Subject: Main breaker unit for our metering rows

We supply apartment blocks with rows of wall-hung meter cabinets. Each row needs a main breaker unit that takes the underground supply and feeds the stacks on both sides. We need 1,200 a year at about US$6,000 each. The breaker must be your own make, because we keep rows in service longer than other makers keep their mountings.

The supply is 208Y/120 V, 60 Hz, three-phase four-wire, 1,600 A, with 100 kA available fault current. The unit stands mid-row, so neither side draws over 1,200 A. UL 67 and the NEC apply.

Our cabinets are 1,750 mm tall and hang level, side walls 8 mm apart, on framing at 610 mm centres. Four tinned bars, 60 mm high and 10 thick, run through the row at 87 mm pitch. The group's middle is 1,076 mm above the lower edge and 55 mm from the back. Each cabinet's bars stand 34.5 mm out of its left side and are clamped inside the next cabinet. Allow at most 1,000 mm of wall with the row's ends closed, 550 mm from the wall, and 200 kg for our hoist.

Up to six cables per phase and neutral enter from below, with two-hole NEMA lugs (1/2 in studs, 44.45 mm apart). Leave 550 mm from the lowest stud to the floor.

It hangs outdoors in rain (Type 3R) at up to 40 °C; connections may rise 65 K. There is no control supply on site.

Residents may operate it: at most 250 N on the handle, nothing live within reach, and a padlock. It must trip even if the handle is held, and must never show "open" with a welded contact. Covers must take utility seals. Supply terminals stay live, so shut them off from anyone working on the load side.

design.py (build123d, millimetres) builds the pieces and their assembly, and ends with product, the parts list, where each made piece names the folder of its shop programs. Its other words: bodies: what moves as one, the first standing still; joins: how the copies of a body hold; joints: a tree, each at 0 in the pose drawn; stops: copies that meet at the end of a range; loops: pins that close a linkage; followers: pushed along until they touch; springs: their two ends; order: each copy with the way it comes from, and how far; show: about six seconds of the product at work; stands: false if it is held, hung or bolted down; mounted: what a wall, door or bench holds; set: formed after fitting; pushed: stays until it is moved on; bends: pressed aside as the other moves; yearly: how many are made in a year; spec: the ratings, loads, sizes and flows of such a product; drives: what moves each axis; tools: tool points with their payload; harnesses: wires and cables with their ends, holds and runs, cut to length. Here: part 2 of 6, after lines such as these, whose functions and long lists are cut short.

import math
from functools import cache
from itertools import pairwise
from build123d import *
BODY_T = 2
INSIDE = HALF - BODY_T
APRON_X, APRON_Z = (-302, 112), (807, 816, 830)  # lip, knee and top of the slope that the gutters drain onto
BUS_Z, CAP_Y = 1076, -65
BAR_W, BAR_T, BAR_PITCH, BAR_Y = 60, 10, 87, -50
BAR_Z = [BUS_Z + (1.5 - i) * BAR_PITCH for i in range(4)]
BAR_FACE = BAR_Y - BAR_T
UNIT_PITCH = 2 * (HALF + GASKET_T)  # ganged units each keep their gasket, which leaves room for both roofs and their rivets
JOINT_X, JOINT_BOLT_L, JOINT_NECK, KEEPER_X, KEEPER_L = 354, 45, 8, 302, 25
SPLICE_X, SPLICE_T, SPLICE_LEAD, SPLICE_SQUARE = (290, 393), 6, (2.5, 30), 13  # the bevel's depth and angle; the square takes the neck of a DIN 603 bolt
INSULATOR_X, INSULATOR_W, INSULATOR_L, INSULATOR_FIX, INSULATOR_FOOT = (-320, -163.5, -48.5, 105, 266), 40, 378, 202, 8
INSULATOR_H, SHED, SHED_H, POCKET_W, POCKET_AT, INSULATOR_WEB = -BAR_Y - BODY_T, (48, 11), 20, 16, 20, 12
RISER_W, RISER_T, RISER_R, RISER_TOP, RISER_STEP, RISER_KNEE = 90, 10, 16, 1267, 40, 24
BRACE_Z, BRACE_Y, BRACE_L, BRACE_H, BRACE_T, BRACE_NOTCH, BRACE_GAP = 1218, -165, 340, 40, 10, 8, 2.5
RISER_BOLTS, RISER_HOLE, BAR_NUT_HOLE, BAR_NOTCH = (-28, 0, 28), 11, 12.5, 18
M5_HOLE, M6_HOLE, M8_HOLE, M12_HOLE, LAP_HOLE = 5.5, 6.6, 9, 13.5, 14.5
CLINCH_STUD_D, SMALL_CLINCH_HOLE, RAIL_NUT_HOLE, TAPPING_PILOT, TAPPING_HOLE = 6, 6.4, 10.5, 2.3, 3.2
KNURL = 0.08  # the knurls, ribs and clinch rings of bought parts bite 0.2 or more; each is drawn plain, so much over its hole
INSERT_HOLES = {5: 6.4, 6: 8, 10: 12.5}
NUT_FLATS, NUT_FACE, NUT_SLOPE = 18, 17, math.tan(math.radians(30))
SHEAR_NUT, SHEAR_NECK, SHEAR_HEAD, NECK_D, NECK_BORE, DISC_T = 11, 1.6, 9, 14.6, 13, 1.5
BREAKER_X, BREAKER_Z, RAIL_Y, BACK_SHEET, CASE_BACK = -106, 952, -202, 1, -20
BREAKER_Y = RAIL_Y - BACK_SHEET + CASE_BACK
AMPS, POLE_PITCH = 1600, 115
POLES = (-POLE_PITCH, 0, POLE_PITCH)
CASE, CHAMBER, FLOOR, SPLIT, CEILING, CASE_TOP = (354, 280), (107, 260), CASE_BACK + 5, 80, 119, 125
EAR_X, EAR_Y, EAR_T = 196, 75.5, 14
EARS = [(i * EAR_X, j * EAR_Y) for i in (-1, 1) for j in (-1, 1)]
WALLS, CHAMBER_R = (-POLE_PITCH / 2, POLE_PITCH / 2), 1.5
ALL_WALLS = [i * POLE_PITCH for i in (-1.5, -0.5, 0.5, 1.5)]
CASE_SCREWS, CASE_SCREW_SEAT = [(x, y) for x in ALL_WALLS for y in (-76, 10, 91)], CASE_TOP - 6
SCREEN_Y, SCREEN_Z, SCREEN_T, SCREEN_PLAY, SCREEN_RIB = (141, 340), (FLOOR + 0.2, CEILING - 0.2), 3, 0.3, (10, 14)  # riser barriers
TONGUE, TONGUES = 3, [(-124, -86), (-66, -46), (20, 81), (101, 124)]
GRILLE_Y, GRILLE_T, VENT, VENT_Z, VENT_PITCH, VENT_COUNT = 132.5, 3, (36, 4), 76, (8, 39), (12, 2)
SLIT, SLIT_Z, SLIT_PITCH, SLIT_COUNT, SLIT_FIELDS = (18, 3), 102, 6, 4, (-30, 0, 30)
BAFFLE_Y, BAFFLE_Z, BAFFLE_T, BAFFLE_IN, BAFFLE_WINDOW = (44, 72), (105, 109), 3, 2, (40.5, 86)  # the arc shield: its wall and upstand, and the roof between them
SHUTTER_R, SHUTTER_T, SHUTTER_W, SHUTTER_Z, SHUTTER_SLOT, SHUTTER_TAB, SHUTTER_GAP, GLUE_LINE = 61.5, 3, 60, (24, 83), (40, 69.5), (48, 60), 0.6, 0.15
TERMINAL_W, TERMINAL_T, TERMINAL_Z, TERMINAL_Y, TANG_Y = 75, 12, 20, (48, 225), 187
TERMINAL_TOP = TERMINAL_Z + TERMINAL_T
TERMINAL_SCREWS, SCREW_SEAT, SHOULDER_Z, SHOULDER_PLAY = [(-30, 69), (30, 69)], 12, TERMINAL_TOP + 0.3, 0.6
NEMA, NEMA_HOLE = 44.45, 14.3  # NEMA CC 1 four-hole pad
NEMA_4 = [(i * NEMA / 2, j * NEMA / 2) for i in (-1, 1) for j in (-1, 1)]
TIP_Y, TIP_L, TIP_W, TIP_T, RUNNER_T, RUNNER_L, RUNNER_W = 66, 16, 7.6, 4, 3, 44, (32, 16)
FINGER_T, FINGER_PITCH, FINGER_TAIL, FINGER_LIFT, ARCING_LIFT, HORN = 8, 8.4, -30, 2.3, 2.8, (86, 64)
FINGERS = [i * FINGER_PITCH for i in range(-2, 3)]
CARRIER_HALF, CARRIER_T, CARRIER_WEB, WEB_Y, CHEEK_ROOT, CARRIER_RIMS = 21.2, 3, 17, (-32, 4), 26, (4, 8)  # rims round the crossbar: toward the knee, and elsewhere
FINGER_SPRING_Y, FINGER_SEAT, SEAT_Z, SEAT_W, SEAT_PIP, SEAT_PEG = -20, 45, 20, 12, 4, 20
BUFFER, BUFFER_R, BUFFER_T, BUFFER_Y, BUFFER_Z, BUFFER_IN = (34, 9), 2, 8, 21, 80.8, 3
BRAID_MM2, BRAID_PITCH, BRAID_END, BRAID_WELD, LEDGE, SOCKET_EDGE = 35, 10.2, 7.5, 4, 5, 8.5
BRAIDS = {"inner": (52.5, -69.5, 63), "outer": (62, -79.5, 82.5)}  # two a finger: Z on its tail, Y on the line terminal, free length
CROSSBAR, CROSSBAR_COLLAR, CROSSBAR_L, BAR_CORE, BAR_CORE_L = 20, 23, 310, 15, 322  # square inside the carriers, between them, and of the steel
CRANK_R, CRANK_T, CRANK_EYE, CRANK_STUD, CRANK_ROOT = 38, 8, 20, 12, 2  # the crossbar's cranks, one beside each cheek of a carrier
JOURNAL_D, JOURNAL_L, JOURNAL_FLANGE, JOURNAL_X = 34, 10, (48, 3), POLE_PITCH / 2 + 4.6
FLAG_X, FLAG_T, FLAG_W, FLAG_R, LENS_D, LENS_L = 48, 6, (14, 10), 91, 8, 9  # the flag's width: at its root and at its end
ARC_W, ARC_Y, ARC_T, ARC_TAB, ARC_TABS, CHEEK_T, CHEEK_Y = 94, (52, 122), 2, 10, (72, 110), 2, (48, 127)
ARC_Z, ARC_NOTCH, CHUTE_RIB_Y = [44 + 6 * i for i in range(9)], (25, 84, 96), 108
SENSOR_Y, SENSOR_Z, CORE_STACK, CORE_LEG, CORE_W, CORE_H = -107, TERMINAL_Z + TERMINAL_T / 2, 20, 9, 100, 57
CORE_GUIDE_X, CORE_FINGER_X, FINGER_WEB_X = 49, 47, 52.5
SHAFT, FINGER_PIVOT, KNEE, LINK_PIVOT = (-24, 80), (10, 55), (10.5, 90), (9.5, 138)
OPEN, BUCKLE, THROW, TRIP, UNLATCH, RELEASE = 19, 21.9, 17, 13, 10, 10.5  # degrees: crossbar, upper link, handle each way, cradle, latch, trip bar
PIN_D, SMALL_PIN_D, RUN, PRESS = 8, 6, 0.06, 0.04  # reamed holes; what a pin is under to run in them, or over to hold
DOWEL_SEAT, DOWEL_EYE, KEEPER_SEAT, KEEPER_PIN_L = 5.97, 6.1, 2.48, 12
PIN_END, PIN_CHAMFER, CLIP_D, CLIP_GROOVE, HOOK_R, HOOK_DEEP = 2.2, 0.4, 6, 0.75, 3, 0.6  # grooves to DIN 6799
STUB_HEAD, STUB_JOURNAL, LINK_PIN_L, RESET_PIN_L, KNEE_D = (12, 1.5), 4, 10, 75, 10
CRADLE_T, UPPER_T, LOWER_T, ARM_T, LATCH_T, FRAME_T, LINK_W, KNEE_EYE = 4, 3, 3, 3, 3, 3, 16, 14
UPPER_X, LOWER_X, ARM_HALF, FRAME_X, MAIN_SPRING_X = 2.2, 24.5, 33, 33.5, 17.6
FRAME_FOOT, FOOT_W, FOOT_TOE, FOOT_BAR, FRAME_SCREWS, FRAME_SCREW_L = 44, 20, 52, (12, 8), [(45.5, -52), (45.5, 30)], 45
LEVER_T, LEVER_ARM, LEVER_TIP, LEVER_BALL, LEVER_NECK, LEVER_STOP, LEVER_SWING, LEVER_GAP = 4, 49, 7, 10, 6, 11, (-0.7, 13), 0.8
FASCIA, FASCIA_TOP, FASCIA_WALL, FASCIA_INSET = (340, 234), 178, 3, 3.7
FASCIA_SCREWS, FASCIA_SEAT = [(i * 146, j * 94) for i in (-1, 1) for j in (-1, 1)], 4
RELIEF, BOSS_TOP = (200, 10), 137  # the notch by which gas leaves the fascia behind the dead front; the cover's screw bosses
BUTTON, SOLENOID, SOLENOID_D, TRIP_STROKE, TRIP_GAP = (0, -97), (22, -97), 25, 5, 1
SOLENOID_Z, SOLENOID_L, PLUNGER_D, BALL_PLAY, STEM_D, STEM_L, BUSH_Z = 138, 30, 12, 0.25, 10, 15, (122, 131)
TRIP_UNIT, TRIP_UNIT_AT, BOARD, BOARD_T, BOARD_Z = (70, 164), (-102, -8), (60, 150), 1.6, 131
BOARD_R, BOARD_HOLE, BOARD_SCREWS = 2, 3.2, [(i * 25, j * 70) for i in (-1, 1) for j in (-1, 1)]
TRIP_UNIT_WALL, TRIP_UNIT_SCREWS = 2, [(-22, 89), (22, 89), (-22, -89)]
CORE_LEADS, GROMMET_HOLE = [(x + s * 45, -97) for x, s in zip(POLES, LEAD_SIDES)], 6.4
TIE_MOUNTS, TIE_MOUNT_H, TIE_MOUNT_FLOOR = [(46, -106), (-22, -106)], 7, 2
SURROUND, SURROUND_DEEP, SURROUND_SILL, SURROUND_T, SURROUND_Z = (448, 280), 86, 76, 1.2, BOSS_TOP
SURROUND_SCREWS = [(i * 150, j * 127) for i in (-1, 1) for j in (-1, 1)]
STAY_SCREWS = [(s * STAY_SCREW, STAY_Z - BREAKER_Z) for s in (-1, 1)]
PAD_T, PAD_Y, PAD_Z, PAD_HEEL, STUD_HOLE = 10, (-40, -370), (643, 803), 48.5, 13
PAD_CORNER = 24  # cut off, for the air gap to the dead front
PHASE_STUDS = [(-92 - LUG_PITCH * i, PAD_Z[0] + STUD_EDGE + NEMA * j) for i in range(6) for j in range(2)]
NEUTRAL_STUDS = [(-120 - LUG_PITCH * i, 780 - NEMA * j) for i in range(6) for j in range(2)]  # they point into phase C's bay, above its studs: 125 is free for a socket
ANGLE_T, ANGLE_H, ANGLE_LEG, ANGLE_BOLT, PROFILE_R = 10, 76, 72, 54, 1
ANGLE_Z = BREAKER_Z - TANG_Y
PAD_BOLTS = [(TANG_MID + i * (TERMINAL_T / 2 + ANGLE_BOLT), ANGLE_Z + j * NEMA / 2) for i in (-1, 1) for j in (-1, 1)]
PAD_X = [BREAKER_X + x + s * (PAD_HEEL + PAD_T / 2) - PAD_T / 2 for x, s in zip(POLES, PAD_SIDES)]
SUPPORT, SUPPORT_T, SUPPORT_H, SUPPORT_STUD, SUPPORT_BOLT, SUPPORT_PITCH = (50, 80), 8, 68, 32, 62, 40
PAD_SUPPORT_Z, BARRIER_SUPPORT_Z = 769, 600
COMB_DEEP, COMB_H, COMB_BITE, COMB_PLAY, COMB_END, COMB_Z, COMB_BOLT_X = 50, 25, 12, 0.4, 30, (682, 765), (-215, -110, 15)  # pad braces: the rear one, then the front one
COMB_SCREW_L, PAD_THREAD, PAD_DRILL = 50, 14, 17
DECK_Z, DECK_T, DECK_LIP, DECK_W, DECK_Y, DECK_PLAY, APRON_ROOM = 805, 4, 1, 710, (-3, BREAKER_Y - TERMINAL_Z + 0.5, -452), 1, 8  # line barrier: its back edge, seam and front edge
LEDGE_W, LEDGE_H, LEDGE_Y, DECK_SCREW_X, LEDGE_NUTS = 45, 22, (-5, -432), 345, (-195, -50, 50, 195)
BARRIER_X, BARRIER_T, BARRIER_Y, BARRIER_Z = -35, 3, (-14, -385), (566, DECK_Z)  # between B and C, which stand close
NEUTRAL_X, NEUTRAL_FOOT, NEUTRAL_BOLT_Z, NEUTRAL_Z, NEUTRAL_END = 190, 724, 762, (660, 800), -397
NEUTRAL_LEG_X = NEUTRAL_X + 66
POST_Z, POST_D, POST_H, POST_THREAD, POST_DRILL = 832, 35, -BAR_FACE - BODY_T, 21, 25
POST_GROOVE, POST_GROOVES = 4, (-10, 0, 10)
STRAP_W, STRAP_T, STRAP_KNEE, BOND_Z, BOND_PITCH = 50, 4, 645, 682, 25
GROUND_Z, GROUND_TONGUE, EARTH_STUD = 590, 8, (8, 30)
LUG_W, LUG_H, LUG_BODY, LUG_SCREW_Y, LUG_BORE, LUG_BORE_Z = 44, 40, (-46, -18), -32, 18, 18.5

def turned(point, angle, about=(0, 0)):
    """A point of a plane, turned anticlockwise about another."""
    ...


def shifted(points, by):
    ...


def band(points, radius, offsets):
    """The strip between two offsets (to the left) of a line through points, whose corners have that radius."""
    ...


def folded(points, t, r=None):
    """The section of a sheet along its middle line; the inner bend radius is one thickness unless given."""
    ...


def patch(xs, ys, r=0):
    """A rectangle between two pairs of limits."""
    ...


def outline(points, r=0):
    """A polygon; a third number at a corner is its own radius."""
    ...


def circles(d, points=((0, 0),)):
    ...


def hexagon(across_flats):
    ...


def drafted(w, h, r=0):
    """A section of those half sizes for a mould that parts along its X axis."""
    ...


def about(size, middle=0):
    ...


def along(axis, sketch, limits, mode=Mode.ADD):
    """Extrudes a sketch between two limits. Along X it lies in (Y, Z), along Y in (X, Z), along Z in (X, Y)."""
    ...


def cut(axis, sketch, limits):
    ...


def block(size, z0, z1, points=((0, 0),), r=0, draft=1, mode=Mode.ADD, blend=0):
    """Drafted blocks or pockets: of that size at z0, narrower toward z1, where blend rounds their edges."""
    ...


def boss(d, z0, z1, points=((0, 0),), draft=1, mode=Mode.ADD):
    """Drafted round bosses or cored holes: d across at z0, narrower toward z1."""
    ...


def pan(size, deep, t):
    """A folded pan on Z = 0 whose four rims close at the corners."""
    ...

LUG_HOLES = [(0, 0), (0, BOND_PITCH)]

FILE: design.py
@cache
def make_dead_front():
    """Pan round the breaker's front: the open door shows nothing live"""
    with BuildPart() as front:
        pan(SURROUND, SURROUND_DEEP, SURROUND_T)
        cut("Z", patch(about(SURROUND[0]), about(2 * SURROUND_T, -SURROUND[1] / 2)), (SURROUND_SILL, SURROUND_DEEP))  # the lower rim ends behind the drain apron
        cut("Z", patch(about(FASCIA[0] + 2), about(FASCIA[1] + 2), 6), (0, SURROUND_T))
        cut("Z", circles(M5_HOLE, SURROUND_SCREWS + STAY_SCREWS), (0, SURROUND_T))
    return front.part


# ======================================================================== Bus and line side

RISER_X = [BREAKER_X + x for x in POLES] + [NEUTRAL_X]
BAR_JOINTS = JOINT_X - UNIT_PITCH, JOINT_X
BAR_ENDS = BAR_JOINTS[0] + 1, BAR_JOINTS[1] - 1
BAR_NUTS = [(x + step, 0) for x in RISER_X for step in RISER_BOLTS]
BAR_SCREWS = [(x, 0) for x in INSULATOR_X]


@cache
def make_cross_bar():
    """One bar for all four places. Each end is notched for the joint bolt that it shares with the next unit's bar."""
    with BuildPart() as bar:
        along("Z", patch(BAR_ENDS, about(BAR_W)), (0, BAR_T))
        cut("Z", circles(BAR_NOTCH, [(x, 0) for x in BAR_JOINTS]), (0, BAR_T))
        cut("Z", circles(BAR_NUT_HOLE, BAR_NUTS), (0, BAR_T))
        cut("Z", circles(M6_HOLE, BAR_SCREWS), (0, BAR_T))
        cut("Z", circles(M8_HOLE, [(KEEPER_X, 0)]), (0, BAR_T))
    return bar.part


def splice_blank():
    """Its square hole keeps the joint bolt from turning, so that the joint is tightened from the front alone."""
    with BuildPart() as plate:
        along("Z", patch([x - JOINT_X for x in SPLICE_X], about(BAR_W), 4), (0, SPLICE_T))
        cut("Z", patch(about(SPLICE_SQUARE), about(SPLICE_SQUARE), 1), (0, SPLICE_T))
        cut("Z", circles(M8_HOLE, [(KEEPER_X - JOINT_X, 0)]), (0, SPLICE_T))
    return plate.part


@cache
def make_splice_plate():
    """With the joint nut slack, the pair floats 3 apart on the keeper's shoulder, and their bevels lead the next unit's bar in."""
    mouth, (deep, angle) = SPLICE_X[1] - JOINT_X, SPLICE_LEAD
    with BuildPart() as plate:
        add(splice_blank())
        cut("Y", outline([(mouth - deep / math.tan(math.radians(angle)), SPLICE_T), (mouth, SPLICE_T), (mouth, SPLICE_T - deep)]), about(BAR_W))
    return plate.part


NUT_H = SHEAR_NUT + SHEAR_NECK + SHEAR_HEAD


@cache
def make_twist_off_nut():
    """The outer head shears off its neck at about 75 N m and frees the red disc."""
    r, rise = NUT_FACE / 2, 3 * NUT_SLOPE
    with BuildPart() as nut:
        along("Z", hexagon(NUT_FLATS), (0, SHEAR_NUT))
        along("Z", circles(NECK_D), (SHEAR_NUT, NUT_H))
        along("Z", hexagon(NUT_FLATS), (NUT_H - SHEAR_HEAD, NUT_H))
        for z, s in ((0, 1), (NUT_H, -1)):
            revolve(Plane.XZ * outline([(r, z), (r + 3, z), (r + 3, z + s * rise)]), Axis.Z, mode=Mode.SUBTRACT)
        cut("Z", circles(12), (0, NUT_H))
        cut("Z", circles(NECK_BORE), (SHEAR_NUT, NUT_H))
    return nut.part


@cache
def make_torque_disc():
    with BuildPart() as disc:
        along("Z", circles(32), (0, DISC_T))
        cut("Z", circles(NECK_D + 0.2), (0, DISC_T))
        cut("Z", patch(about(NECK_D - 1.2), (0, -20)), (0, DISC_T))
    return disc.part


BAR_SEATS, BAR_INSERT_DEEP = [(0, z - BUS_Z) for z in BAR_Z], 14


@cache
def make_bus_insulator():
    """Cored comb whose teeth brace the bars on edge against a fault; a shed between two bars lengthens the creepage."""
    seats, sheds = BAR_SEATS, [(0, i * BAR_PITCH) for i in (-1, 0, 1)]
    with BuildPart() as column:
        block((INSULATOR_W + 4, 2 * INSULATOR_FIX + 24), 0, INSULATOR_FOOT, r=6)
        block((INSULATOR_W, INSULATOR_L), 0, INSULATOR_H + BAR_T, r=4)
        block(SHED, 0, INSULATOR_H + SHED_H, sheds, r=4, blend=2)
        block((INSULATOR_W + 4, BAR_W + 1), INSULATOR_H + BAR_T, INSULATOR_H, seats, mode=Mode.SUBTRACT)
        block((POCKET_W, 24), 0, INSULATOR_H - INSULATOR_WEB, [(0, y + s * POCKET_AT) for _, y in seats for s in (-1, 1)], r=3, mode=Mode.SUBTRACT, blend=1.5)
        block((POCKET_W, 11), 0, INSULATOR_H - 2, sheds + [(0, y) for y in about(4 * BAR_PITCH)], r=3, mode=Mode.SUBTRACT, blend=1.5)
        cut("Z", circles(INSERT_HOLES[6], seats), (INSULATOR_H - BAR_INSERT_DEEP, INSULATOR_H))
        boss(9, 0, INSULATOR_H - 22, seats, mode=Mode.SUBTRACT)
        boss(7, INSULATOR_FOOT, 0, [(0, s * INSULATOR_FIX) for s in (-1, 1)], mode=Mode.SUBTRACT)
    return column.part


RISER_FRONT, RISER_BACK, RISER_TANG = BREAKER_Y - TERMINAL_Z + RISER_T, BAR_FACE - RISER_T, BREAKER_Z + TANG_Y
RISER_LAPS = shifted(NEMA_4, (0, RISER_TANG)) + [(x, BRACE_Z) for x in about(NEMA)]
RISER_TIES = [(x, BRACE_Y) for x in about(NEMA)]
BRACE_BOLTS = [(x, 0) for pole in POLES for x in about(NEMA, pole)]


def riser_path(phase, outer):
    """The face of a leaf that lies toward the other, as (y, z) about its bar; B and C step out past the bars above theirs."""
    z, knee, drop = BAR_Z[phase], RISER_KNEE + outer, RISER_BACK - RISER_STEP * bool(phase)
    path = [(RISER_FRONT, RISER_TANG - ANGLE_H / 2 - z), (RISER_FRONT, RISER_TOP - z), (drop, RISER_TOP - z)]
    return path + [(drop, knee + RISER_STEP), (RISER_BACK, knee)] * bool(phase) + [(RISER_BACK, -BAR_W / 2)]


def riser(phase, outer):
    """One of the two nested leaves from the back of a pole's top tang to its bar. The outer is bent a little tighter, so that their flats meet."""
    with BuildPart() as leaf:
        along("X", band(riser_path(phase, outer), RISER_R + RISER_T - outer, (0, RISER_T if outer else -RISER_T)), about(RISER_W))
        cut("Y", circles(LAP_HOLE, shifted(RISER_LAPS, (0, -BAR_Z[phase]))), about(2 * RISER_T, RISER_FRONT))
        cut("Y", circles(RISER_HOLE, [(step, 0) for step in RISER_BOLTS]), about(2 * RISER_T, RISER_BACK))
        cut("Z", circles(LAP_HOLE, RISER_TIES), about(2 * RISER_T, RISER_TOP - BAR_Z[phase]))
    return leaf.part


@cache
def make_inner_riser_a():
    return riser(0, False)


@cache
def make_outer_riser_a():
    return riser(0, True)


@cache
def make_inner_riser_b():
    return riser(1, False)


@cache
def make_outer_riser_b():
    return riser(1, True)


@cache
def make_inner_riser_c():
    return riser(2, False)


@cache
def make_outer_riser_c():
    return riser(2, True)


@cache
def make_riser_brace():
    """Two tie the three risers together against a fault's forces. The front one halves into the barriers and holds them down."""
    with BuildPart() as brace:
        along("Z", patch(about(BRACE_L), about(BRACE_H)), (0, BRACE_T))
        cut("Z", circles(M12_HOLE, BRACE_BOLTS), (0, BRACE_T))
        for x in WALLS:
            cut("Z", patch(about(SCREEN_T + SCREEN_PLAY, x), about(2 * BRACE_NOTCH, -BRACE_H / 2)), (0, BRACE_T))
    return brace.part


BRACE_AT = BRACE_Z - BREAKER_Z, TERMINAL_Z + BRACE_GAP


@cache
def make_riser_barrier():
    """Stands in a groove of the breaker's upper end, and keeps each pole's arc gas from the next riser."""
    (y, z), top = BRACE_AT, SCREEN_Y[1]
    with BuildPart() as barrier:
        along("Z", patch(SCREEN_Y, SCREEN_Z, 4), about(SCREEN_T))
        cut("Z", patch((y - BRACE_H / 2 + BRACE_NOTCH - 2, top + 5), about(BRACE_T + SCREEN_PLAY, z + BRACE_T / 2), 2), about(SCREEN_T))
    return barrier.part


@cache
def make_neutral_riser():
    z = BAR_Z[3]
    with BuildPart() as leaf:
        along("Z", patch(about(RISER_W), (NEUTRAL_FOOT - z, BAR_W / 2)), (0, RISER_T))
        cut("Z", circles(RISER_HOLE, [(step, 0) for step in RISER_BOLTS]), (0, RISER_T))
        cut("Z", circles(M8_HOLE, [(0, POST_Z - z)]), (0, RISER_T))
        cut("Z", circles(LAP_HOLE, shifted(NEMA_4, (0, NEUTRAL_BOLT_Z - z))), (0, RISER_T))
    return leaf.part


NEUTRAL_FACE = BAR_FACE - 2 * RISER_T
NEUTRAL_KNEE = NEUTRAL_LEG_X - NEUTRAL_X + PAD_T / 2, BAR_FACE + PAD_T / 2
NEUTRAL_PATH = [(-RISER_W / 2, NEUTRAL_KNEE[1]), NEUTRAL_KNEE, (NEUTRAL_KNEE[0], NEUTRAL_END)]
BOND_HOLES = [(x, BOND_Z - NEUTRAL_BOLT_Z) for x in about(BOND_PITCH)]


@cache
def make_neutral_pad():
    """Its foot lies behind the risers, out of the way of a socket on phase C's rear studs."""
    leg, y = NEUTRAL_KNEE
    with BuildPart() as pad:
        along("Z", folded(NEUTRAL_PATH, PAD_T, RISER_R), [z - NEUTRAL_BOLT_Z for z in NEUTRAL_Z])
        cut("Y", circles(LAP_HOLE, NEMA_4), about(PAD_T, y))
        cut("Y", circles(M8_HOLE, BOND_HOLES), about(PAD_T, y))
        cut("X", circles(STUD_HOLE, shifted(NEUTRAL_STUDS, (0, -NEUTRAL_BOLT_Z))), about(PAD_T, leg))
    return pad.part


@cache
def make_neutral_post():
    """Grooved standoff, tapped M8 from both ends."""
    with BuildPart() as post:
        along("Z", circles(POST_D), (0, POST_H))
        for z in POST_GROOVES:
            revolve(Plane.XZ * patch((POST_D / 2 - POST_GROOVE, POST_D / 2), about(POST_GROOVE, POST_H / 2 + z)), Axis.Z, mode=Mode.SUBTRACT)
        for z, s in ((0, 1), (POST_H, -1)):
            cut("Z", circles(8), (z, z + s * POST_THREAD))
            cut("Z", circles(6.8), (z, z + s * POST_DRILL))
    return post.part


PAD_HOLES = {STUD_HOLE: PHASE_STUDS, M12_HOLE: PAD_BOLTS, M8_HOLE: [(-BODY_T - SUPPORT_BOLT, z) for z in about(SUPPORT_PITCH, PAD_SUPPORT_Z)]}
PAD_TAP = COMB_Z[1] - ANGLE_Z, PAD_T / 2
ANGLE_SECTION = [(-PAD_HEEL, 0), (TERMINAL_W / 2, 0), (TERMINAL_W / 2, ANGLE_T), (ANGLE_T - PAD_HEEL, ANGLE_T), (ANGLE_T - PAD_HEEL, ANGLE_LEG), (-PAD_HEEL, ANGLE_LEG)]


@cache
def make_lug_pad():
    """Stands edge-on to the front and takes six two-hole lugs."""
    with BuildPart() as pad:
        along("Z", patch(PAD_Y, [z - ANGLE_Z for z in PAD_Z]), (0, PAD_T))
        chamfer(pad.edges().filter_by(Axis.Z).group_by(Axis.X)[0].sort_by(Axis.Y)[-1], PAD_CORNER)
        for d, points in PAD_HOLES.items():
            cut("Z", circles(d, shifted(points, (0, -ANGLE_Z))), (0, PAD_T))
        for d, deep in ((5, PAD_THREAD), (4.2, PAD_DRILL)):
            cut("X", circles(d, [PAD_TAP]), (PAD_Y[1], PAD_Y[1] + deep))
    return pad.part


@cache
def make_pad_angle():
    """Extruded angle; one on each face of a line tang."""
    with BuildPart() as angle:
        along("Y", outline(ANGLE_SECTION, PROFILE_R), about(ANGLE_H))
        cut("Z", circles(M12_HOLE, NEMA_4), (0, ANGLE_T))
        cut("X", circles(M12_HOLE, [(y, ANGLE_BOLT) for y in about(NEMA)]), (-PAD_HEEL, ANGLE_T - PAD_HEEL))
    return angle.part


@cache
def make_support_angle():
    """Glass polyester angle that holds a lug pad or a barrier off the back."""
    foot, leg = SUPPORT
    with BuildPart() as angle:
        along("Y", outline([(0, 0), (foot, 0), (foot, SUPPORT_T), (SUPPORT_T, SUPPORT_T), (SUPPORT_T, leg), (0, leg)]), about(SUPPORT_H))
        cut("Z", circles(M6_HOLE, [(SUPPORT_STUD, y) for y in about(SUPPORT_PITCH)]), (0, SUPPORT_T))
        cut("X", circles(M8_HOLE, [(y, SUPPORT_BOLT) for y in about(SUPPORT_PITCH)]), (0, SUPPORT_T))
    return angle.part


COMB_SLOTS, COMB_ENDS = [x + PAD_T / 2 for x in PAD_X], (PAD_X[0] - COMB_END, PAD_X[-1] + PAD_T + COMB_END)


@cache
def make_pad_brace():
    """Two of these combs take the lug pads by their edges, and tie the phases together against a fault's forces and the cables' pull."""
    with BuildPart() as comb:
        along("Z", patch(COMB_ENDS, about(COMB_H)), (0, COMB_DEEP))
        for x in COMB_SLOTS:
            cut("Y", patch(about(PAD_T + COMB_PLAY, x), (COMB_DEEP - COMB_BITE, COMB_DEEP)), about(COMB_H))
        for d, places, deep in ((M5_HOLE, COMB_SLOTS, COMB_DEEP), (8, COMB_BOLT_X, POST_THREAD), (6.8, COMB_BOLT_X, POST_DRILL)):
            cut("Z", circles(d, [(x, 0) for x in places]), (0, deep))
    return comb.part


@cache
def make_phase_barrier():
    """Notched round both pad braces; its top edge props the line barrier."""
    with BuildPart() as barrier:
        along("Z", patch(BARRIER_Y, [z - BARRIER_SUPPORT_Z for z in BARRIER_Z], 8), (0, BARRIER_T))
        cut("Z", circles(M8_HOLE, [(-BODY_T - SUPPORT_BOLT, z) for z in about(SUPPORT_PITCH)]), (0, BARRIER_T))
        for edge, z, s in zip(PAD_Y, COMB_Z, (1, -1)):
            cut("Z", patch((edge - s * (COMB_BITE + 2), edge + s * COMB_DEEP), about(COMB_H + 3, z - BARRIER_SUPPORT_Z), 3.5), (0, BARRIER_T))
    return barrier.part


LEDGE_MIDDLE = sum(LEDGE_Y) / 2
DECK_SCREWS = [[(s * DECK_SCREW_X, LEDGE_MIDDLE + y) for s in (-1, 1) for y in half] for half in (LEDGE_NUTS[2:], LEDGE_NUTS[:2])]


@cache
def make_barrier_ledge():
    """Spot-welded to a side wall. The line barrier is screwed to it from below, behind the sealed lower cover."""
    m = BODY_T / 2
    with BuildPart() as ledge:
        along("Y", folded([(m, LEDGE_H), (m, m), (LEDGE_W, m)], BODY_T), about(LEDGE_Y[0] - LEDGE_Y[1]))
        cut("Z", circles(SMALL_CLINCH_HOLE, [(INSIDE - DECK_SCREW_X, y) for y in LEDGE_NUTS]), (0, BODY_T))
    return ledge.part


def line_barrier(half):
    """Two sheets shut the service terminals, which stay live, off from the load section (UL 67, NEC 230.62(C))."""
    along("Z", patch(about(DECK_W), DECK_Y[half:half + 2], 2), (0, DECK_T))
    cut("Z", circles(M6_HOLE, DECK_SCREWS[half]), (0, DECK_T))


@cache
def make_rear_line_barrier():
    """The neutral risers pass its slot."""
    with BuildPart() as sheet:
        line_barrier(0)
        cut("Z", patch(about(RISER_W + 2 * DECK_PLAY, NEUTRAL_X), (BAR_FACE + DECK_PLAY, NEUTRAL_FACE - DECK_PLAY), 3), (0, DECK_T))
    return sheet.part


@cache
def make_front_line_barrier():
    """Notched for the line tangs, and thinned to a lip under the drain apron. It lies between the breaker's lower slits and the pads."""
    with BuildPart() as sheet:
        line_barrier(1)
        for x in POLES:
            cut("Z", patch(about(TERMINAL_W + 2 * DECK_PLAY, BREAKER_X + x), (BREAKER_Y - TERMINAL_TOP - DECK_PLAY, BREAKER_Y), 3), (0, DECK_T))
        cut("Z", patch((APRON_X[0] - APRON_ROOM, APRON_X[1] + APRON_ROOM), about(2 * APRON_ROOM, DECK_Y[2]), 3), (DECK_LIP, DECK_T))
    return sheet.part


STRAP_TOP, STRAP_FOOT = BAR_FACE - STRAP_T / 2, -BODY_T - STRAP_T / 2
STRAP_PATH = shifted([(STRAP_TOP, BOND_Z + 14), (STRAP_TOP, STRAP_KNEE), (STRAP_FOOT, STRAP_KNEE), (STRAP_FOOT, GROUND_Z + LUG_BODY[0])], (0, -GROUND_Z))
STRAP_BOLTS = shifted(BOND_HOLES, (0, NEUTRAL_BOLT_Z - GROUND_Z))


@cache
def make_bonding_strap():
    """Main bonding jumper. Its foot lies on a seat of the back that is masked from the paint, and carries the ground lug."""
    with BuildPart() as strap:
        along("X", folded(STRAP_PATH, STRAP_T), about(STRAP_W))
        cut("Y", circles(M8_HOLE, LUG_HOLES + STRAP_BOLTS), (NEUTRAL_FACE, 0))
    return strap.part


LUG_SECTION = [(BOND_PITCH + 14, 0), (BOND_PITCH + 14, GROUND_TONGUE), (LUG_BODY[1], GROUND_TONGUE), (LUG_BODY[1], LUG_H), (LUG_BODY[0], LUG_H), (LUG_BODY[0], 0)]


@cache
def make_ground_lug():
    """For 6 AWG to 300 kcmil."""
    with BuildPart() as lug:
        along("X", outline(LUG_SECTION, PROFILE_R), about(LUG_W))
        cut("Z", circles(M8_HOLE, LUG_HOLES), (0, GROUND_TONGUE))
        cut("Y", circles(LUG_BORE, [(0, LUG_BORE_Z)]), LUG_BODY)
        cut("Z", circles(12, [(0, LUG_SCREW_Y)]), (LUG_BORE_Z, LUG_H))
    return lug.part


# ======================================================================== Breaker

TERMINAL_FIXINGS = [(x + a, s * b) for s in (-1, 1) for x in POLES for a, b in TERMINAL_SCREWS]
FRAME_FIXINGS = [(s * x, y) for s in (-1, 1) for x, y in FRAME_SCREWS]


def case_half(top, inside, mouth):
    """Three pole chambers, open at both ends, with grooves for the grilles and the riser barriers, and saddles for the crossbar."""
    poles = [(x, 0) for x in POLES]
    block(CASE, SPLIT, top, r=4, draft=-0.75)
    block(SCREEN_RIB, SPLIT, top, [(x, CASE[1] / 2) for x in WALLS], r=1.5, draft=-0.6)
    block((SCREEN_T + 2.2, 10), SPLIT, inside, [(x, SCREEN_Y[0] + 3.9) for x in WALLS], draft=0.6, mode=Mode.SUBTRACT)
    block(CHAMBER, SPLIT, inside, poles, mode=Mode.SUBTRACT, blend=CHAMBER_R)
    block((CHAMBER[0] - 4, CASE[1] + 10), SPLIT, mouth, poles, mode=Mode.SUBTRACT)
    block((CHAMBER[0] + 3, GRILLE_T + 2.3), SPLIT, mouth, [(x, s * GRILLE_Y) for x in POLES for s in (-1, 1)], mode=Mode.SUBTRACT)
    boss(13, SPLIT, top, CASE_SCREWS, draft=-0.6)
    cut("X", circles(JOURNAL_D + 0.3, [SHAFT]), about(1.5 * POLE_PITCH))


def tongues(play, mode):
    """Tongue and groove along the four walls: they locate the cover, and keep each pole's arc gas to itself."""
    for start, end in TONGUES:
        block((TONGUE + play, end - start + play), SPLIT, SPLIT + TONGUE + play, [(x, (start + end) / 2) for x in ALL_WALLS], draft=5, mode=mode)

@cache
def make_breaker_base():
    ear, shields = CASE_BACK + EAR_T, [(x, BAFFLE_Y[0]) for x in POLES]
    with BuildPart() as base:
        case_half(CASE_BACK, FLOOR, SHOULDER_Z)
        # Each terminal lies between two shoulders of the end wall, which take a fault's side force off its screws
        block((TERMINAL_W + SHOULDER_PLAY, CASE[1] + 10), SHOULDER_Z, TERMINAL_Z, [(x, 0) for x in POLES], draft=0.6, mode=Mode.SUBTRACT)
        tongues(0, Mode.ADD)
        block((40, 27), CASE_BACK, ear, [(math.copysign(EAR_X - 6, x), y) for x, y in EARS], r=5)
        boss(9.5, ear, CASE_BACK, EARS, mode=Mode.SUBTRACT)
        cut("Z", circles(INSERT_HOLES[5], CASE_SCREWS), (SPLIT - 13, SPLIT))
        # Seats of the terminals and of the mechanism, screwed from behind
        boss(21, TERMINAL_Z, FLOOR, TERMINAL_FIXINGS, draft=-1)
        boss(22, TERMINAL_Z - 2, FLOOR, FRAME_FIXINGS, draft=-1)
        block((19, 16), FRAME_FOOT, FLOOR, [(x + math.copysign(1, x), y) for x, y in FRAME_FIXINGS], draft=-1)
        for points, seat in ((TERMINAL_FIXINGS, TERMINAL_Z), (FRAME_FIXINGS, FRAME_FOOT)):
            boss(14, CASE_BACK, SCREW_SEAT, points, mode=Mode.SUBTRACT)
            boss(7.2, SCREW_SEAT, seat, points, draft=0.6, mode=Mode.SUBTRACT)
        # Beds and guides of the sensor cores
        block((12, 4), TERMINAL_Z, FLOOR, [(x + s * CORE_GUIDE_X, y) for x in POLES for s in (-1, 1) for y in about(CORE_STACK + 5.2, SENSOR_Y)], draft=-1)
        block((8, CORE_STACK + 6), SENSOR_Z - CORE_H / 2, FLOOR, [(x + s * CORE_GUIDE_X, SENSOR_Y) for x in POLES for s in (-1, 1)], draft=-1)
        # Ribs that hold the arc chutes; grooves of the arc shields, and sills that stop the chutes
        block((ARC_W - 0.4, 5), FLOOR, TERMINAL_Z, [(x, CHUTE_RIB_Y) for x in POLES])
        block((CHAMBER[0], 2 * (CHEEK_Y[0] - BAFFLE_Y[0])), FLOOR, TERMINAL_Z, shields)
        block((CHAMBER[0] + 3, BAFFLE_T + 2.3), SPLIT, TERMINAL_Z, shields, mode=Mode.SUBTRACT)
    return base.part


BUFFERS = [(x, BUFFER_Y) for x in POLES if x]


@cache
def make_breaker_cover():
    board, pilots = shifted(BOARD_SCREWS, TRIP_UNIT_AT), TIE_MOUNTS + shifted(TRIP_UNIT_SCREWS, TRIP_UNIT_AT)
    bed = BUFFER_Z + BUFFER_T
    with BuildPart() as cover:
        case_half(CASE_TOP, CEILING, CEILING)
        tongues(0.4, Mode.SUBTRACT)
        # Fingers that keep each sensor down on its bed
        block((10, 7), CEILING, SENSOR_Z + CORE_H / 2 + 0.2, [(x + s * CORE_FINGER_X, SENSOR_Y - 2) for x in POLES for s in (-1, 1)])
        block((6, 4), CEILING, SPLIT + 2, [(x + s * FINGER_WEB_X, SENSOR_Y - 2) for x in POLES for s in (-1, 1)])
        # The mechanism's window with a notch for the flag, grooves for the arc shields, and posts for the outer poles' buffers
        block((81, 146), CEILING, CASE_TOP, [(0, -6)], r=3, mode=Mode.SUBTRACT)
        block((16, 34), CEILING - 2, CASE_TOP, [(FLAG_X - 3.8, SHAFT[0] - 8)], r=2, mode=Mode.SUBTRACT)
        block((CHAMBER[0] - 5, BAFFLE_T + 0.5), CEILING, CEILING + BAFFLE_IN, [(x, BAFFLE_Y[1]) for x in POLES], mode=Mode.SUBTRACT)
        block([size + 5.5 for size in BUFFER], CEILING, bed - BUFFER_IN, BUFFERS, r=2)
        block([size + 0.4 for size in BUFFER], bed - BUFFER_IN, bed, BUFFERS, mode=Mode.SUBTRACT)
        block([size - 3 for size in BUFFER], CASE_TOP, bed + 5, BUFFERS, r=2, mode=Mode.SUBTRACT)
        # Ribs that shut the way over the arc plates
        block((ARC_W - 0.4, 5), CEILING, ARC_Z[-1] + ARC_T + 1, [(x, CHUTE_RIB_Y) for x in POLES])
        boss(M5_HOLE, SPLIT, CASE_TOP, CASE_SCREWS, draft=-0.75, mode=Mode.SUBTRACT)
        boss(10, CASE_TOP, CASE_SCREW_SEAT, CASE_SCREWS, mode=Mode.SUBTRACT)
        boss(13, CASE_TOP, BOSS_TOP, SURROUND_SCREWS + FASCIA_SCREWS)
        cut("Z", circles(INSERT_HOLES[5], SURROUND_SCREWS + FASCIA_SCREWS), (CASE_TOP, BOSS_TOP))
        boss(7.5, CASE_TOP, BOARD_Z, board)
        cut("Z", circles(TAPPING_PILOT, board), (CEILING + 2, BOARD_Z))
        # Blind pilots for the tie mounts and the trip unit: no screw reaches into a chamber
        boss(8, CEILING, CEILING - 5, pilots)
        cut("Z", circles(TAPPING_PILOT, pilots), (CEILING - 3, CASE_TOP))
        cut("Z", circles(GROMMET_HOLE, CORE_LEADS), (CEILING, CASE_TOP))
        # The solenoid's well has a floor: only its insulated rod comes near the live mechanism
        boss(20, CASE_TOP, BUSH_Z[1], [SOLENOID])
        cut("Z", circles(INSERT_HOLES[STEM_D], [SOLENOID]), BUSH_Z)
        cut("Z", circles(4.4, [BUTTON, SOLENOID]), (CEILING, CASE_TOP))
    return cover.part


@cache
def make_stop_buffer():
    """Catches the backs of an outer pole's fingers just before the middle pole meets its stop pin."""
    with BuildPart() as buffer:
        along("Z", patch(about(BUFFER[0]), about(BUFFER[1]), BUFFER_R), (0, BUFFER_T))
    return buffer.part


@cache
def make_back_sheet():
    """Covers the live screw heads in the breaker's back."""
    with BuildPart() as sheet:
        with BuildSketch() as plan:
            Rectangle(*CASE)
            with GridLocations(0, 2 * EAR_Y, 1, 2):
                Rectangle(2 * EAR_X + 27, 26)
            fillet(plan.vertices(), 5)
        extrude(amount=-BACK_SHEET)
        cut("Z", circles(M8_HOLE, EARS), (-BACK_SHEET, 0))
    return sheet.part


def chamber_end():
    """Stands in the case's grooves, on the shoulders beside the terminal."""
    return patch(about(CHAMBER[0] + 0.6), (SHOULDER_Z, CEILING - 0.1))


@cache
def make_end_plate():
    """Closes a chamber's lower end. Three fields of slits let cooling air in to the sensor; the arc shield and its shutter keep the arc's gas from them."""
    with BuildPart() as plate:
        along("Z", chamber_end(), about(GRILLE_T))
        with BuildSketch(), Locations(*[(x, SLIT_Z) for x in SLIT_FIELDS]), GridLocations(SLIT_PITCH, 0, SLIT_COUNT, 1):
            SlotOverall(*SLIT, rotation=90)
        extrude(amount=GRILLE_T / 2, both=True, mode=Mode.SUBTRACT)
    return plate.part


@cache
def make_vent_grille():
    """Closes a chamber's upper end, and lets the cooled arc gas out."""
    with BuildPart() as grille:
        along("Z", chamber_end(), about(GRILLE_T))
        with BuildSketch(), Locations((0, VENT_Z)), GridLocations(*VENT_PITCH, *VENT_COUNT):
            SlotOverall(*VENT, rotation=90)
        extrude(amount=GRILLE_T / 2, both=True, mode=Mode.SUBTRACT)
    return grille.part


BAFFLE_PATH = [(TERMINAL_Z, -BAFFLE_Y[0]), (BAFFLE_Z[0], -BAFFLE_Y[0]), (BAFFLE_Z[1], -BAFFLE_Y[1]), (CEILING + BAFFLE_IN, -BAFFLE_Y[1])]


@cache
def make_arc_shield():
    """Walls the arc off from the mechanism and the operator; only the fingers pass its window, whose collar lies close round the shutter. Y runs out from the breaker's back."""
    back, front = BAFFLE_T / 2 - BAFFLE_Y[0], -BAFFLE_T / 2 - BAFFLE_Y[1]
    window, middle, collar = (2 * CARRIER_HALF + 1, BAFFLE_WINDOW[1] - BAFFLE_WINDOW[0]), [(0, sum(BAFFLE_WINDOW) / 2)], 17
    with BuildPart() as plan:
        for wide, top in ((CHAMBER[0] + 0.6, SPLIT - 0.1), (CHAMBER[0] - 1, CEILING - CHAMBER_R), (CHAMBER[0] - 5, CEILING + BAFFLE_IN)):
            block((wide, top - TERMINAL_Z), back, front, [(0, (top + TERMINAL_Z) / 2)], draft=0.6)
    with BuildPart() as shield:
        along("X", folded(BAFFLE_PATH, BAFFLE_T), about(POLE_PITCH))
        add(plan.part, mode=Mode.INTERSECT)
        block([size + 2 * BAFFLE_T for size in window], back, back + collar, middle, r=1 + BAFFLE_T)
        cut("X", circles(2 * (SHUTTER_R + SHUTTER_T + SHUTTER_GAP), [(SHAFT[1], -SHAFT[0])]), about(SHUTTER_W))
        block(window, back, back + collar, middle, r=1, draft=-1, mode=Mode.SUBTRACT)
        block(window, back, back - BAFFLE_T, middle, r=1, draft=-3, mode=Mode.SUBTRACT)
    return shield.part


SHUTTER_FOOT = WEB_Y[1] + 0.5 - SHAFT[0]


@cache
def make_arc_shutter():
    """Sits on a carrier's tabs and keeps the shield's window shut round the fingers. Z runs from the crossbar toward the arc.

    It is curved about the crossbar, so the arc's pressure only presses it onto the carrier's cheeks and can't brake the contacts."""
    def field(wide, zs):
        return (wide, zs[1] - zs[0]), SHUTTER_FOOT, SHUTTER_R + 2 * SHUTTER_T, [(0, SHAFT[1] - sum(zs) / 2)]

    notch = SHAFT[1] - SHUTTER_TAB[0] + GLUE_LINE, SHAFT[1] - SHUTTER_TAB[1] - GLUE_LINE
    with BuildPart() as shutter:
        along("X", circles(2 * (SHUTTER_R + SHUTTER_T)) - circles(2 * SHUTTER_R), about(SHUTTER_W + 2))
        block(*field(SHUTTER_W, SHUTTER_Z), mode=Mode.INTERSECT)
        block(*field(2 * CARRIER_HALF - 0.4, SHUTTER_SLOT), r=1, draft=-0.6, mode=Mode.SUBTRACT)
        cut("Z", patch(about(2 * (CARRIER_HALF + CARRIER_T + GLUE_LINE)), notch), (0, SHUTTER_R + SHUTTER_T))
    return shutter.part


def terminal_bar(ends):
    """A flat bar that is screwed to the base from behind; its tang is a NEMA four-hole pad."""
    along("Z", patch(about(TERMINAL_W), ends), (0, TERMINAL_T))
    cut("Z", circles(NEMA_HOLE, shifted(NEMA_4, (0, TANG_Y))), (0, TERMINAL_T))
    cut("Z", circles(6, TERMINAL_SCREWS), (0, TERMINAL_T))


BRAID_X = [x * BRAID_PITCH / FINGER_PITCH for x in FINGERS]
TERMINAL_SOCKETS = [(x, -y) for _, y, _ in BRAIDS.values() for x in BRAID_X]
LINE_TERMINAL_Y = -BRAIDS["inner"][1] - SOCKET_EDGE, TERMINAL_Y[1]


@cache
def make_terminal():
    """The load end of a pole, which carries the fixed contact."""
    with BuildPart() as bar:
        terminal_bar(TERMINAL_Y)
    return bar.part


@cache
def make_line_terminal():
    """The line end of a pole, with a socket for each of its ten braids."""
    with BuildPart() as bar:
        terminal_bar(LINE_TERMINAL_Y)
        cut("Z", circles(BRAID_END, TERMINAL_SOCKETS), (0, TERMINAL_T))
    return bar.part


def contact_tip(wide, long):
    with BuildPart() as contact:
        along("Z", patch(about(wide), about(long), 1), (0, TIP_T))
    return contact.part


@cache
def make_fixed_contact():
    """Silver tin oxide, which resists welding; one lies under each pair of main fingers."""
    return contact_tip(2 * FINGER_PITCH, TIP_L)


@cache
def make_moving_contact():
    """Silver-nickel, which carries the load current: 85 micro-ohm at 33 N."""
    return contact_tip(TIP_W, TIP_L - 2)


@cache
def make_arcing_contact():
    """One on the arcing finger and one at the runner's root take the arc off the silver contacts."""
    return contact_tip(TIP_W, TIP_L - 1)


@cache
def make_arc_runner():
    """Draws the arc's root off the fixed contact and under the plates."""
    root, tip = (w / 2 for w in RUNNER_W)
    with BuildPart() as runner:
        along("Z", outline([(-root, 0), (root, 0), (tip, RUNNER_L), (-tip, RUNNER_L)], 2), (0, RUNNER_T))
    return runner.part


def finger(lift, horn=()):
    """Its tail is stepped, with a ledge for each braid. The spring pushes it forward; with the contacts open, it stops on the crossbar."""
    tail, nose, (heel, toe), seat = FINGER_TAIL, TERMINAL_TOP + 2 * TIP_T, about(TIP_L, TIP_Y), about(9, FINGER_SPRING_Y)
    (low, high), crest, stop = (z - BRAID_END / 2 for z, *_ in BRAIDS.values()), tail + 2 * LEDGE, SHAFT[1] - CROSSBAR / 2 - lift
    profile = [(tail, 43), (seat[0] - 1, 43), (seat[0], FINGER_SEAT), (seat[1], FINGER_SEAT), (seat[1] + 1, 43), (heel - 5, 43, 4), (heel, nose), (toe, nose),
               *horn, (toe, 58, 6), (FINGER_PIVOT[0] + 10, 67, 20), (crest + 12, 67, 4), (crest + 6, stop, 4), (crest, stop),
               (crest, high), (tail + LEDGE, high), (tail + LEDGE, low), (tail, low)]
    with BuildPart() as blade:
        along("X", outline(profile, 1), about(FINGER_T))
        cut("X", circles(PIN_D, [FINGER_PIVOT]), about(FINGER_T))
    return blade.part


@cache
def make_contact_finger():
    return finger(FINGER_LIFT)


@cache
def make_arcing_finger():
    """The middle one of a pole touches first and parts last; the arc runs up its horn and across all nine plates."""
    reach, top = HORN
    return finger(ARCING_LIFT, [(reach, top - 12, 6), (reach, top + 2, 4)])


CARRIER_NOSE, SEAT_PIPS = (36, 70), [(s * 1.5 * FINGER_PITCH, FINGER_SPRING_Y) for s in (-1, 1)]
CRANK_HOLE = SHAFT[0], SHAFT[1] - CRANK_R
OPEN_STOP = turned((CARRIER_NOSE[0] - 4, CARRIER_NOSE[1] + PIN_D / 2), OPEN, SHAFT)


def bar_section(size=CROSSBAR):
    return Rot(0, 0, 90) * drafted(size / 2, size / 2, (size - BAR_CORE) / 2)


@cache
def make_contact_carrier():
    """Holds a pole's fingers. The crossbar and its cranks' studs are moulded through both its cheeks, and their curved edges back the shutter."""
    x, m, (y, z), (front, eye) = CARRIER_HALF + CARRIER_T / 2, CARRIER_WEB - CARRIER_T / 2, SHAFT, (CROSSBAR / 2 + rim for rim in CARRIER_RIMS)
    cheek = [(WEB_Y[0], CHEEK_ROOT), (y + SHUTTER_R, CHEEK_ROOT), (y + SHUTTER_R, CARRIER_NOSE[1]),
             (y + front, CARRIER_NOSE[1], 3), (y + front, z + eye, 8), (y - eye, z + eye, 8), (y - eye, z - CROSSBAR / 2, 6)]
    with BuildSketch() as side:
        add(outline(cheek) & circles(2 * (SHUTTER_R - GLUE_LINE), [SHAFT]))
        add(patch((0, BAFFLE_Y[0]), SHUTTER_TAB) & circles(2 * (SHUTTER_R + SHUTTER_T - 0.3), [SHAFT]))
    with BuildPart() as carrier:
        along("Y", folded([(-x, CHEEK_ROOT), (-x, m), (x, m), (x, CHEEK_ROOT)], CARRIER_T), WEB_Y)
        for s in (-1, 1):
            along("X", side.sketch, about(CARRIER_T, s * x))
        cut("X", Pos(y, z) * bar_section(), about(POLE_PITCH))
        cut("X", circles(CRANK_STUD, [CRANK_HOLE]), about(POLE_PITCH))
        cut("X", circles(PIN_D, [FINGER_PIVOT]), about(POLE_PITCH))
        cut("Z", circles(SEAT_PIP, SEAT_PIPS), about(CARRIER_T, m))
    return carrier.part


@cache
def make_spring_seat():
    """Guides a pole's five contact springs, and keeps the current out of them. They hold it down; its pips only place it.

    Its pegs stop a finger that a short circuit throws back, before the spring is overstrained."""
    with BuildPart() as seat:
        block((2 * CARRIER_HALF - 0.4, SEAT_W), SEAT_Z, CARRIER_WEB, [(0, FINGER_SPRING_Y)])
        chamfer(seat.edges().filter_by(Axis.Y).group_by(Axis.Z)[0], 2.6)
        boss(4.8, SEAT_Z, SEAT_Z + SEAT_PEG, [(x, FINGER_SPRING_Y) for x in FINGERS])
        fillet(seat.edges(Select.LAST).filter_by(GeomType.CIRCLE).group_by(Axis.Z)[0], 0.3)
        along("Z", circles(SEAT_PIP + KNURL, SEAT_PIPS), (CARRIER_WEB - CARRIER_T + 0.5, CARRIER_WEB))
        chamfer(seat.edges().group_by(Axis.Z)[0] + seat.edges().group_by(Axis.Z)[-1], 0.5)
    return seat.part


@cache
def make_crossbar_core():
    """Stiffens the crossbar, so that the outer poles keep 3.2 of their 4.5 of wipe. The mould holds it by its ends."""
    with BuildPart() as core:
        Box(BAR_CORE_L, BAR_CORE, BAR_CORE)
    return core.part


FLAG_SHOWN = FLAG_X, turned((SHAFT[0], SHAFT[1] + FLAG_R), OPEN, SHAFT)[0]


def crank():
    """An arm of the crossbar that lies against a carrier's cheek, and turns it by a stud moulded through it."""
    root, eye, crown = CROSSBAR_COLLAR / 2, [(0, -CRANK_R)], 0.1
    edge = [(root, 0), (root, -root), (CRANK_EYE / 2, -CRANK_R)]
    with BuildPart() as arm:
        along("X", outline([*[(-y, z) for y, z in edge], *edge[::-1]]) + circles(CRANK_EYE, eye), (0, 2 * CRANK_T))
        along("X", circles(CRANK_STUD, eye), (-2 * CARRIER_T, 0))
        along("Z", Pos((CRANK_T - CARRIER_T) / 2, 0) * drafted((CRANK_T + CARRIER_T) / 2 + crown, CROSSBAR), (-CRANK_R - CRANK_EYE, 0), Mode.INTERSECT)
    return arm.part


@cache
def make_crossbar():
    """Moulded in one round its core and through the three carriers. Its journals run in the walls between the poles, and their flanges shut the gap.

    Its flag stands under the fascia's lens only when all three poles are fully open, whatever the handle shows."""
    (flange, t), r, root, lean = JOURNAL_FLANGE, JOURNAL_D / 2, BAR_CORE / 2, 0.2
    journal = [(-JOURNAL_L - lean, root), (-JOURNAL_L, r, 0.5), (0, r), (lean, flange / 2, 0.5), (t, flange / 2, 0.5), (t + 3 * lean, root)]
    stem = [(FLAG_W[0] / 2, root), (FLAG_W[1] / 2, FLAG_R - lean, 1)]
    with BuildPart() as flag:
        along("X", outline([*stem, (0, FLAG_R), *[(-y, *rest) for y, *rest in stem[::-1]]]), about(2 * FLAG_T, FLAG_X))
        along("Z", Pos(FLAG_X, 0) * drafted(FLAG_T / 2, FLAG_W[0]), (0, FLAG_R + 1), Mode.INTERSECT)
    ends = sorted([*about(CROSSBAR_L), *[x for pole in POLES for x in about(2 * (CARRIER_HALF + CARRIER_T), pole)]])
    with BuildPart() as bar:
        along("X", bar_section(), about(CROSSBAR_L))
        for between in zip(ends[::2], ends[1::2]):
            along("X", bar_section(CROSSBAR_COLLAR), between)
        along("Z", drafted(CROSSBAR_L / 2, CROSSBAR), about(2 * CROSSBAR), Mode.INTERSECT)
        for s in (-1, 1):
            revolve(Plane.XZ * outline([(s * (JOURNAL_X + x), *rest) for x, *rest in journal]), Axis.X)
        add(flag.part)
        with Locations(*[Pos(x, 0, 0) * Rot(0, 0, turn) * Pos(CARRIER_HALF + CARRIER_T, 0, 0) for x in POLES for turn in (0, 180)]):
            add(crank())
        fillet(bar.edges(Select.NEW).filter_by(lambda edge: edge.is_interior), CRANK_ROOT)
        add(make_crossbar_core(), mode=Mode.SUBTRACT)
    return bar.part


def clip_grooves(grip, middle=0):
    """A groove for a DIN 6799 clip each side of a grip."""
    for s in (-1, 1):
        revolve(Plane.XZ * patch((CLIP_D / 2, PIN_D), about(CLIP_GROOVE, middle + s * (grip + CLIP_GROOVE) / 2)), Axis.Z, mode=Mode.SUBTRACT)


def grooved_pin(grip):
    """A ground pin that two clips hold."""
    with BuildPart() as pin:
        Cylinder((PIN_D - RUN) / 2, grip + 2 * PIN_END)
        chamfer(pin.edges().filter_by(GeomType.CIRCLE), PIN_CHAMFER)
        clip_grooves(grip)
    return pin.part


def hook_grooves(d=PIN_D):
    """The seats of the main springs' hooks."""
    with Locations((0, 0, -MAIN_SPRING_X), (0, 0, MAIN_SPRING_X)):
        Torus(d / 2 - HOOK_DEEP + HOOK_R, HOOK_R, mode=Mode.SUBTRACT)


FINGER_GRIP, DRIVE_GRIP, SPRING_GRIP, FRAME_GRIP, LEVER_GRIP = (2 * x + 0.2 for x in (CARRIER_HALF + CARRIER_T, LOWER_X + LOWER_T, ARM_HALF, FRAME_X + FRAME_T, LEVER_T / 2))


@cache
def make_finger_pin():
    return grooved_pin(FINGER_GRIP)


@cache
def make_drive_pin():
    return grooved_pin(DRIVE_GRIP)


@cache
def make_frame_pin():
    return grooved_pin(FRAME_GRIP)


@cache
def make_lever_pin():
    """Stops the latch and carries the reset lever; it fits either way round."""
    with BuildPart() as pin:
        add(grooved_pin(FRAME_GRIP))
        for s in (-1, 1):
            clip_grooves(LEVER_GRIP, s * SOLENOID[0])
    return pin.part


@cache
def make_spring_pin():
    with BuildPart() as pin:
        add(grooved_pin(SPRING_GRIP))
        hook_grooves()
    return pin.part


@cache
def make_knee_pin():
    """Hardened. The upper links run on its middle; the lower links are pressed on up to its shoulders."""
    with BuildPart() as pin:
        Cylinder((PIN_D + PRESS) / 2, 2 * (LOWER_X + LOWER_T + PIN_CHAMFER))
        chamfer(pin.edges().filter_by(GeomType.CIRCLE), PIN_CHAMFER)
        Cylinder((KNEE_D - RUN) / 2, 2 * LOWER_X)
        hook_grooves(KNEE_D)
    return pin.part


@cache
def make_handle_pivot():
    """Headed stub, pressed through the handle arm from inside; its end runs in a frame."""
    with BuildPart() as stub:
        along("Z", circles(STUB_HEAD[0]), (-STUB_HEAD[1], 0))
        along("Z", circles(PIN_D + PRESS), (0, ARM_T))
        along("Z", circles(PIN_D - RUN), (ARM_T, ARM_T + STUB_JOURNAL))
        chamfer(stub.edges().group_by(Axis.Z)[-1], PIN_CHAMFER)
    return stub.part


def taper(length, first, second):
    """Two eyes of those diameters on the X axis, and the tangents between them."""
    lean = math.degrees(math.asin((first - second) / 2 / length))
    flank = [turned((0, first / 2), -lean), turned((length, second / 2), -lean, (length, 0))]
    with BuildSketch() as plan:
        add(outline(flank + [(x, -y) for x, y in flank[::-1]]))
        add(circles(first))
        add(circles(second, [(length, 0)]))
    return plan.sketch


def link(length, t, first, second, eye=LINK_W):
    with BuildPart() as plate:
        along("Z", taper(length, eye, LINK_W), (0, t))
        cut("Z", circles(first), (0, t))
        cut("Z", circles(second, [(length, 0)]), (0, t))
    return plate.part


@cache
def make_upper_link():
    return link(math.dist(KNEE, LINK_PIVOT), UPPER_T, KNEE_D, DOWEL_SEAT)


@cache
def make_lower_link():
    """Its small eye passes under the main spring's last coil. Stainless, so that links and pins close no iron ring round the fingers."""
    return link(math.dist(KNEE, FINGER_PIVOT), LOWER_T, PIN_D, PIN_D, KNEE_EYE)
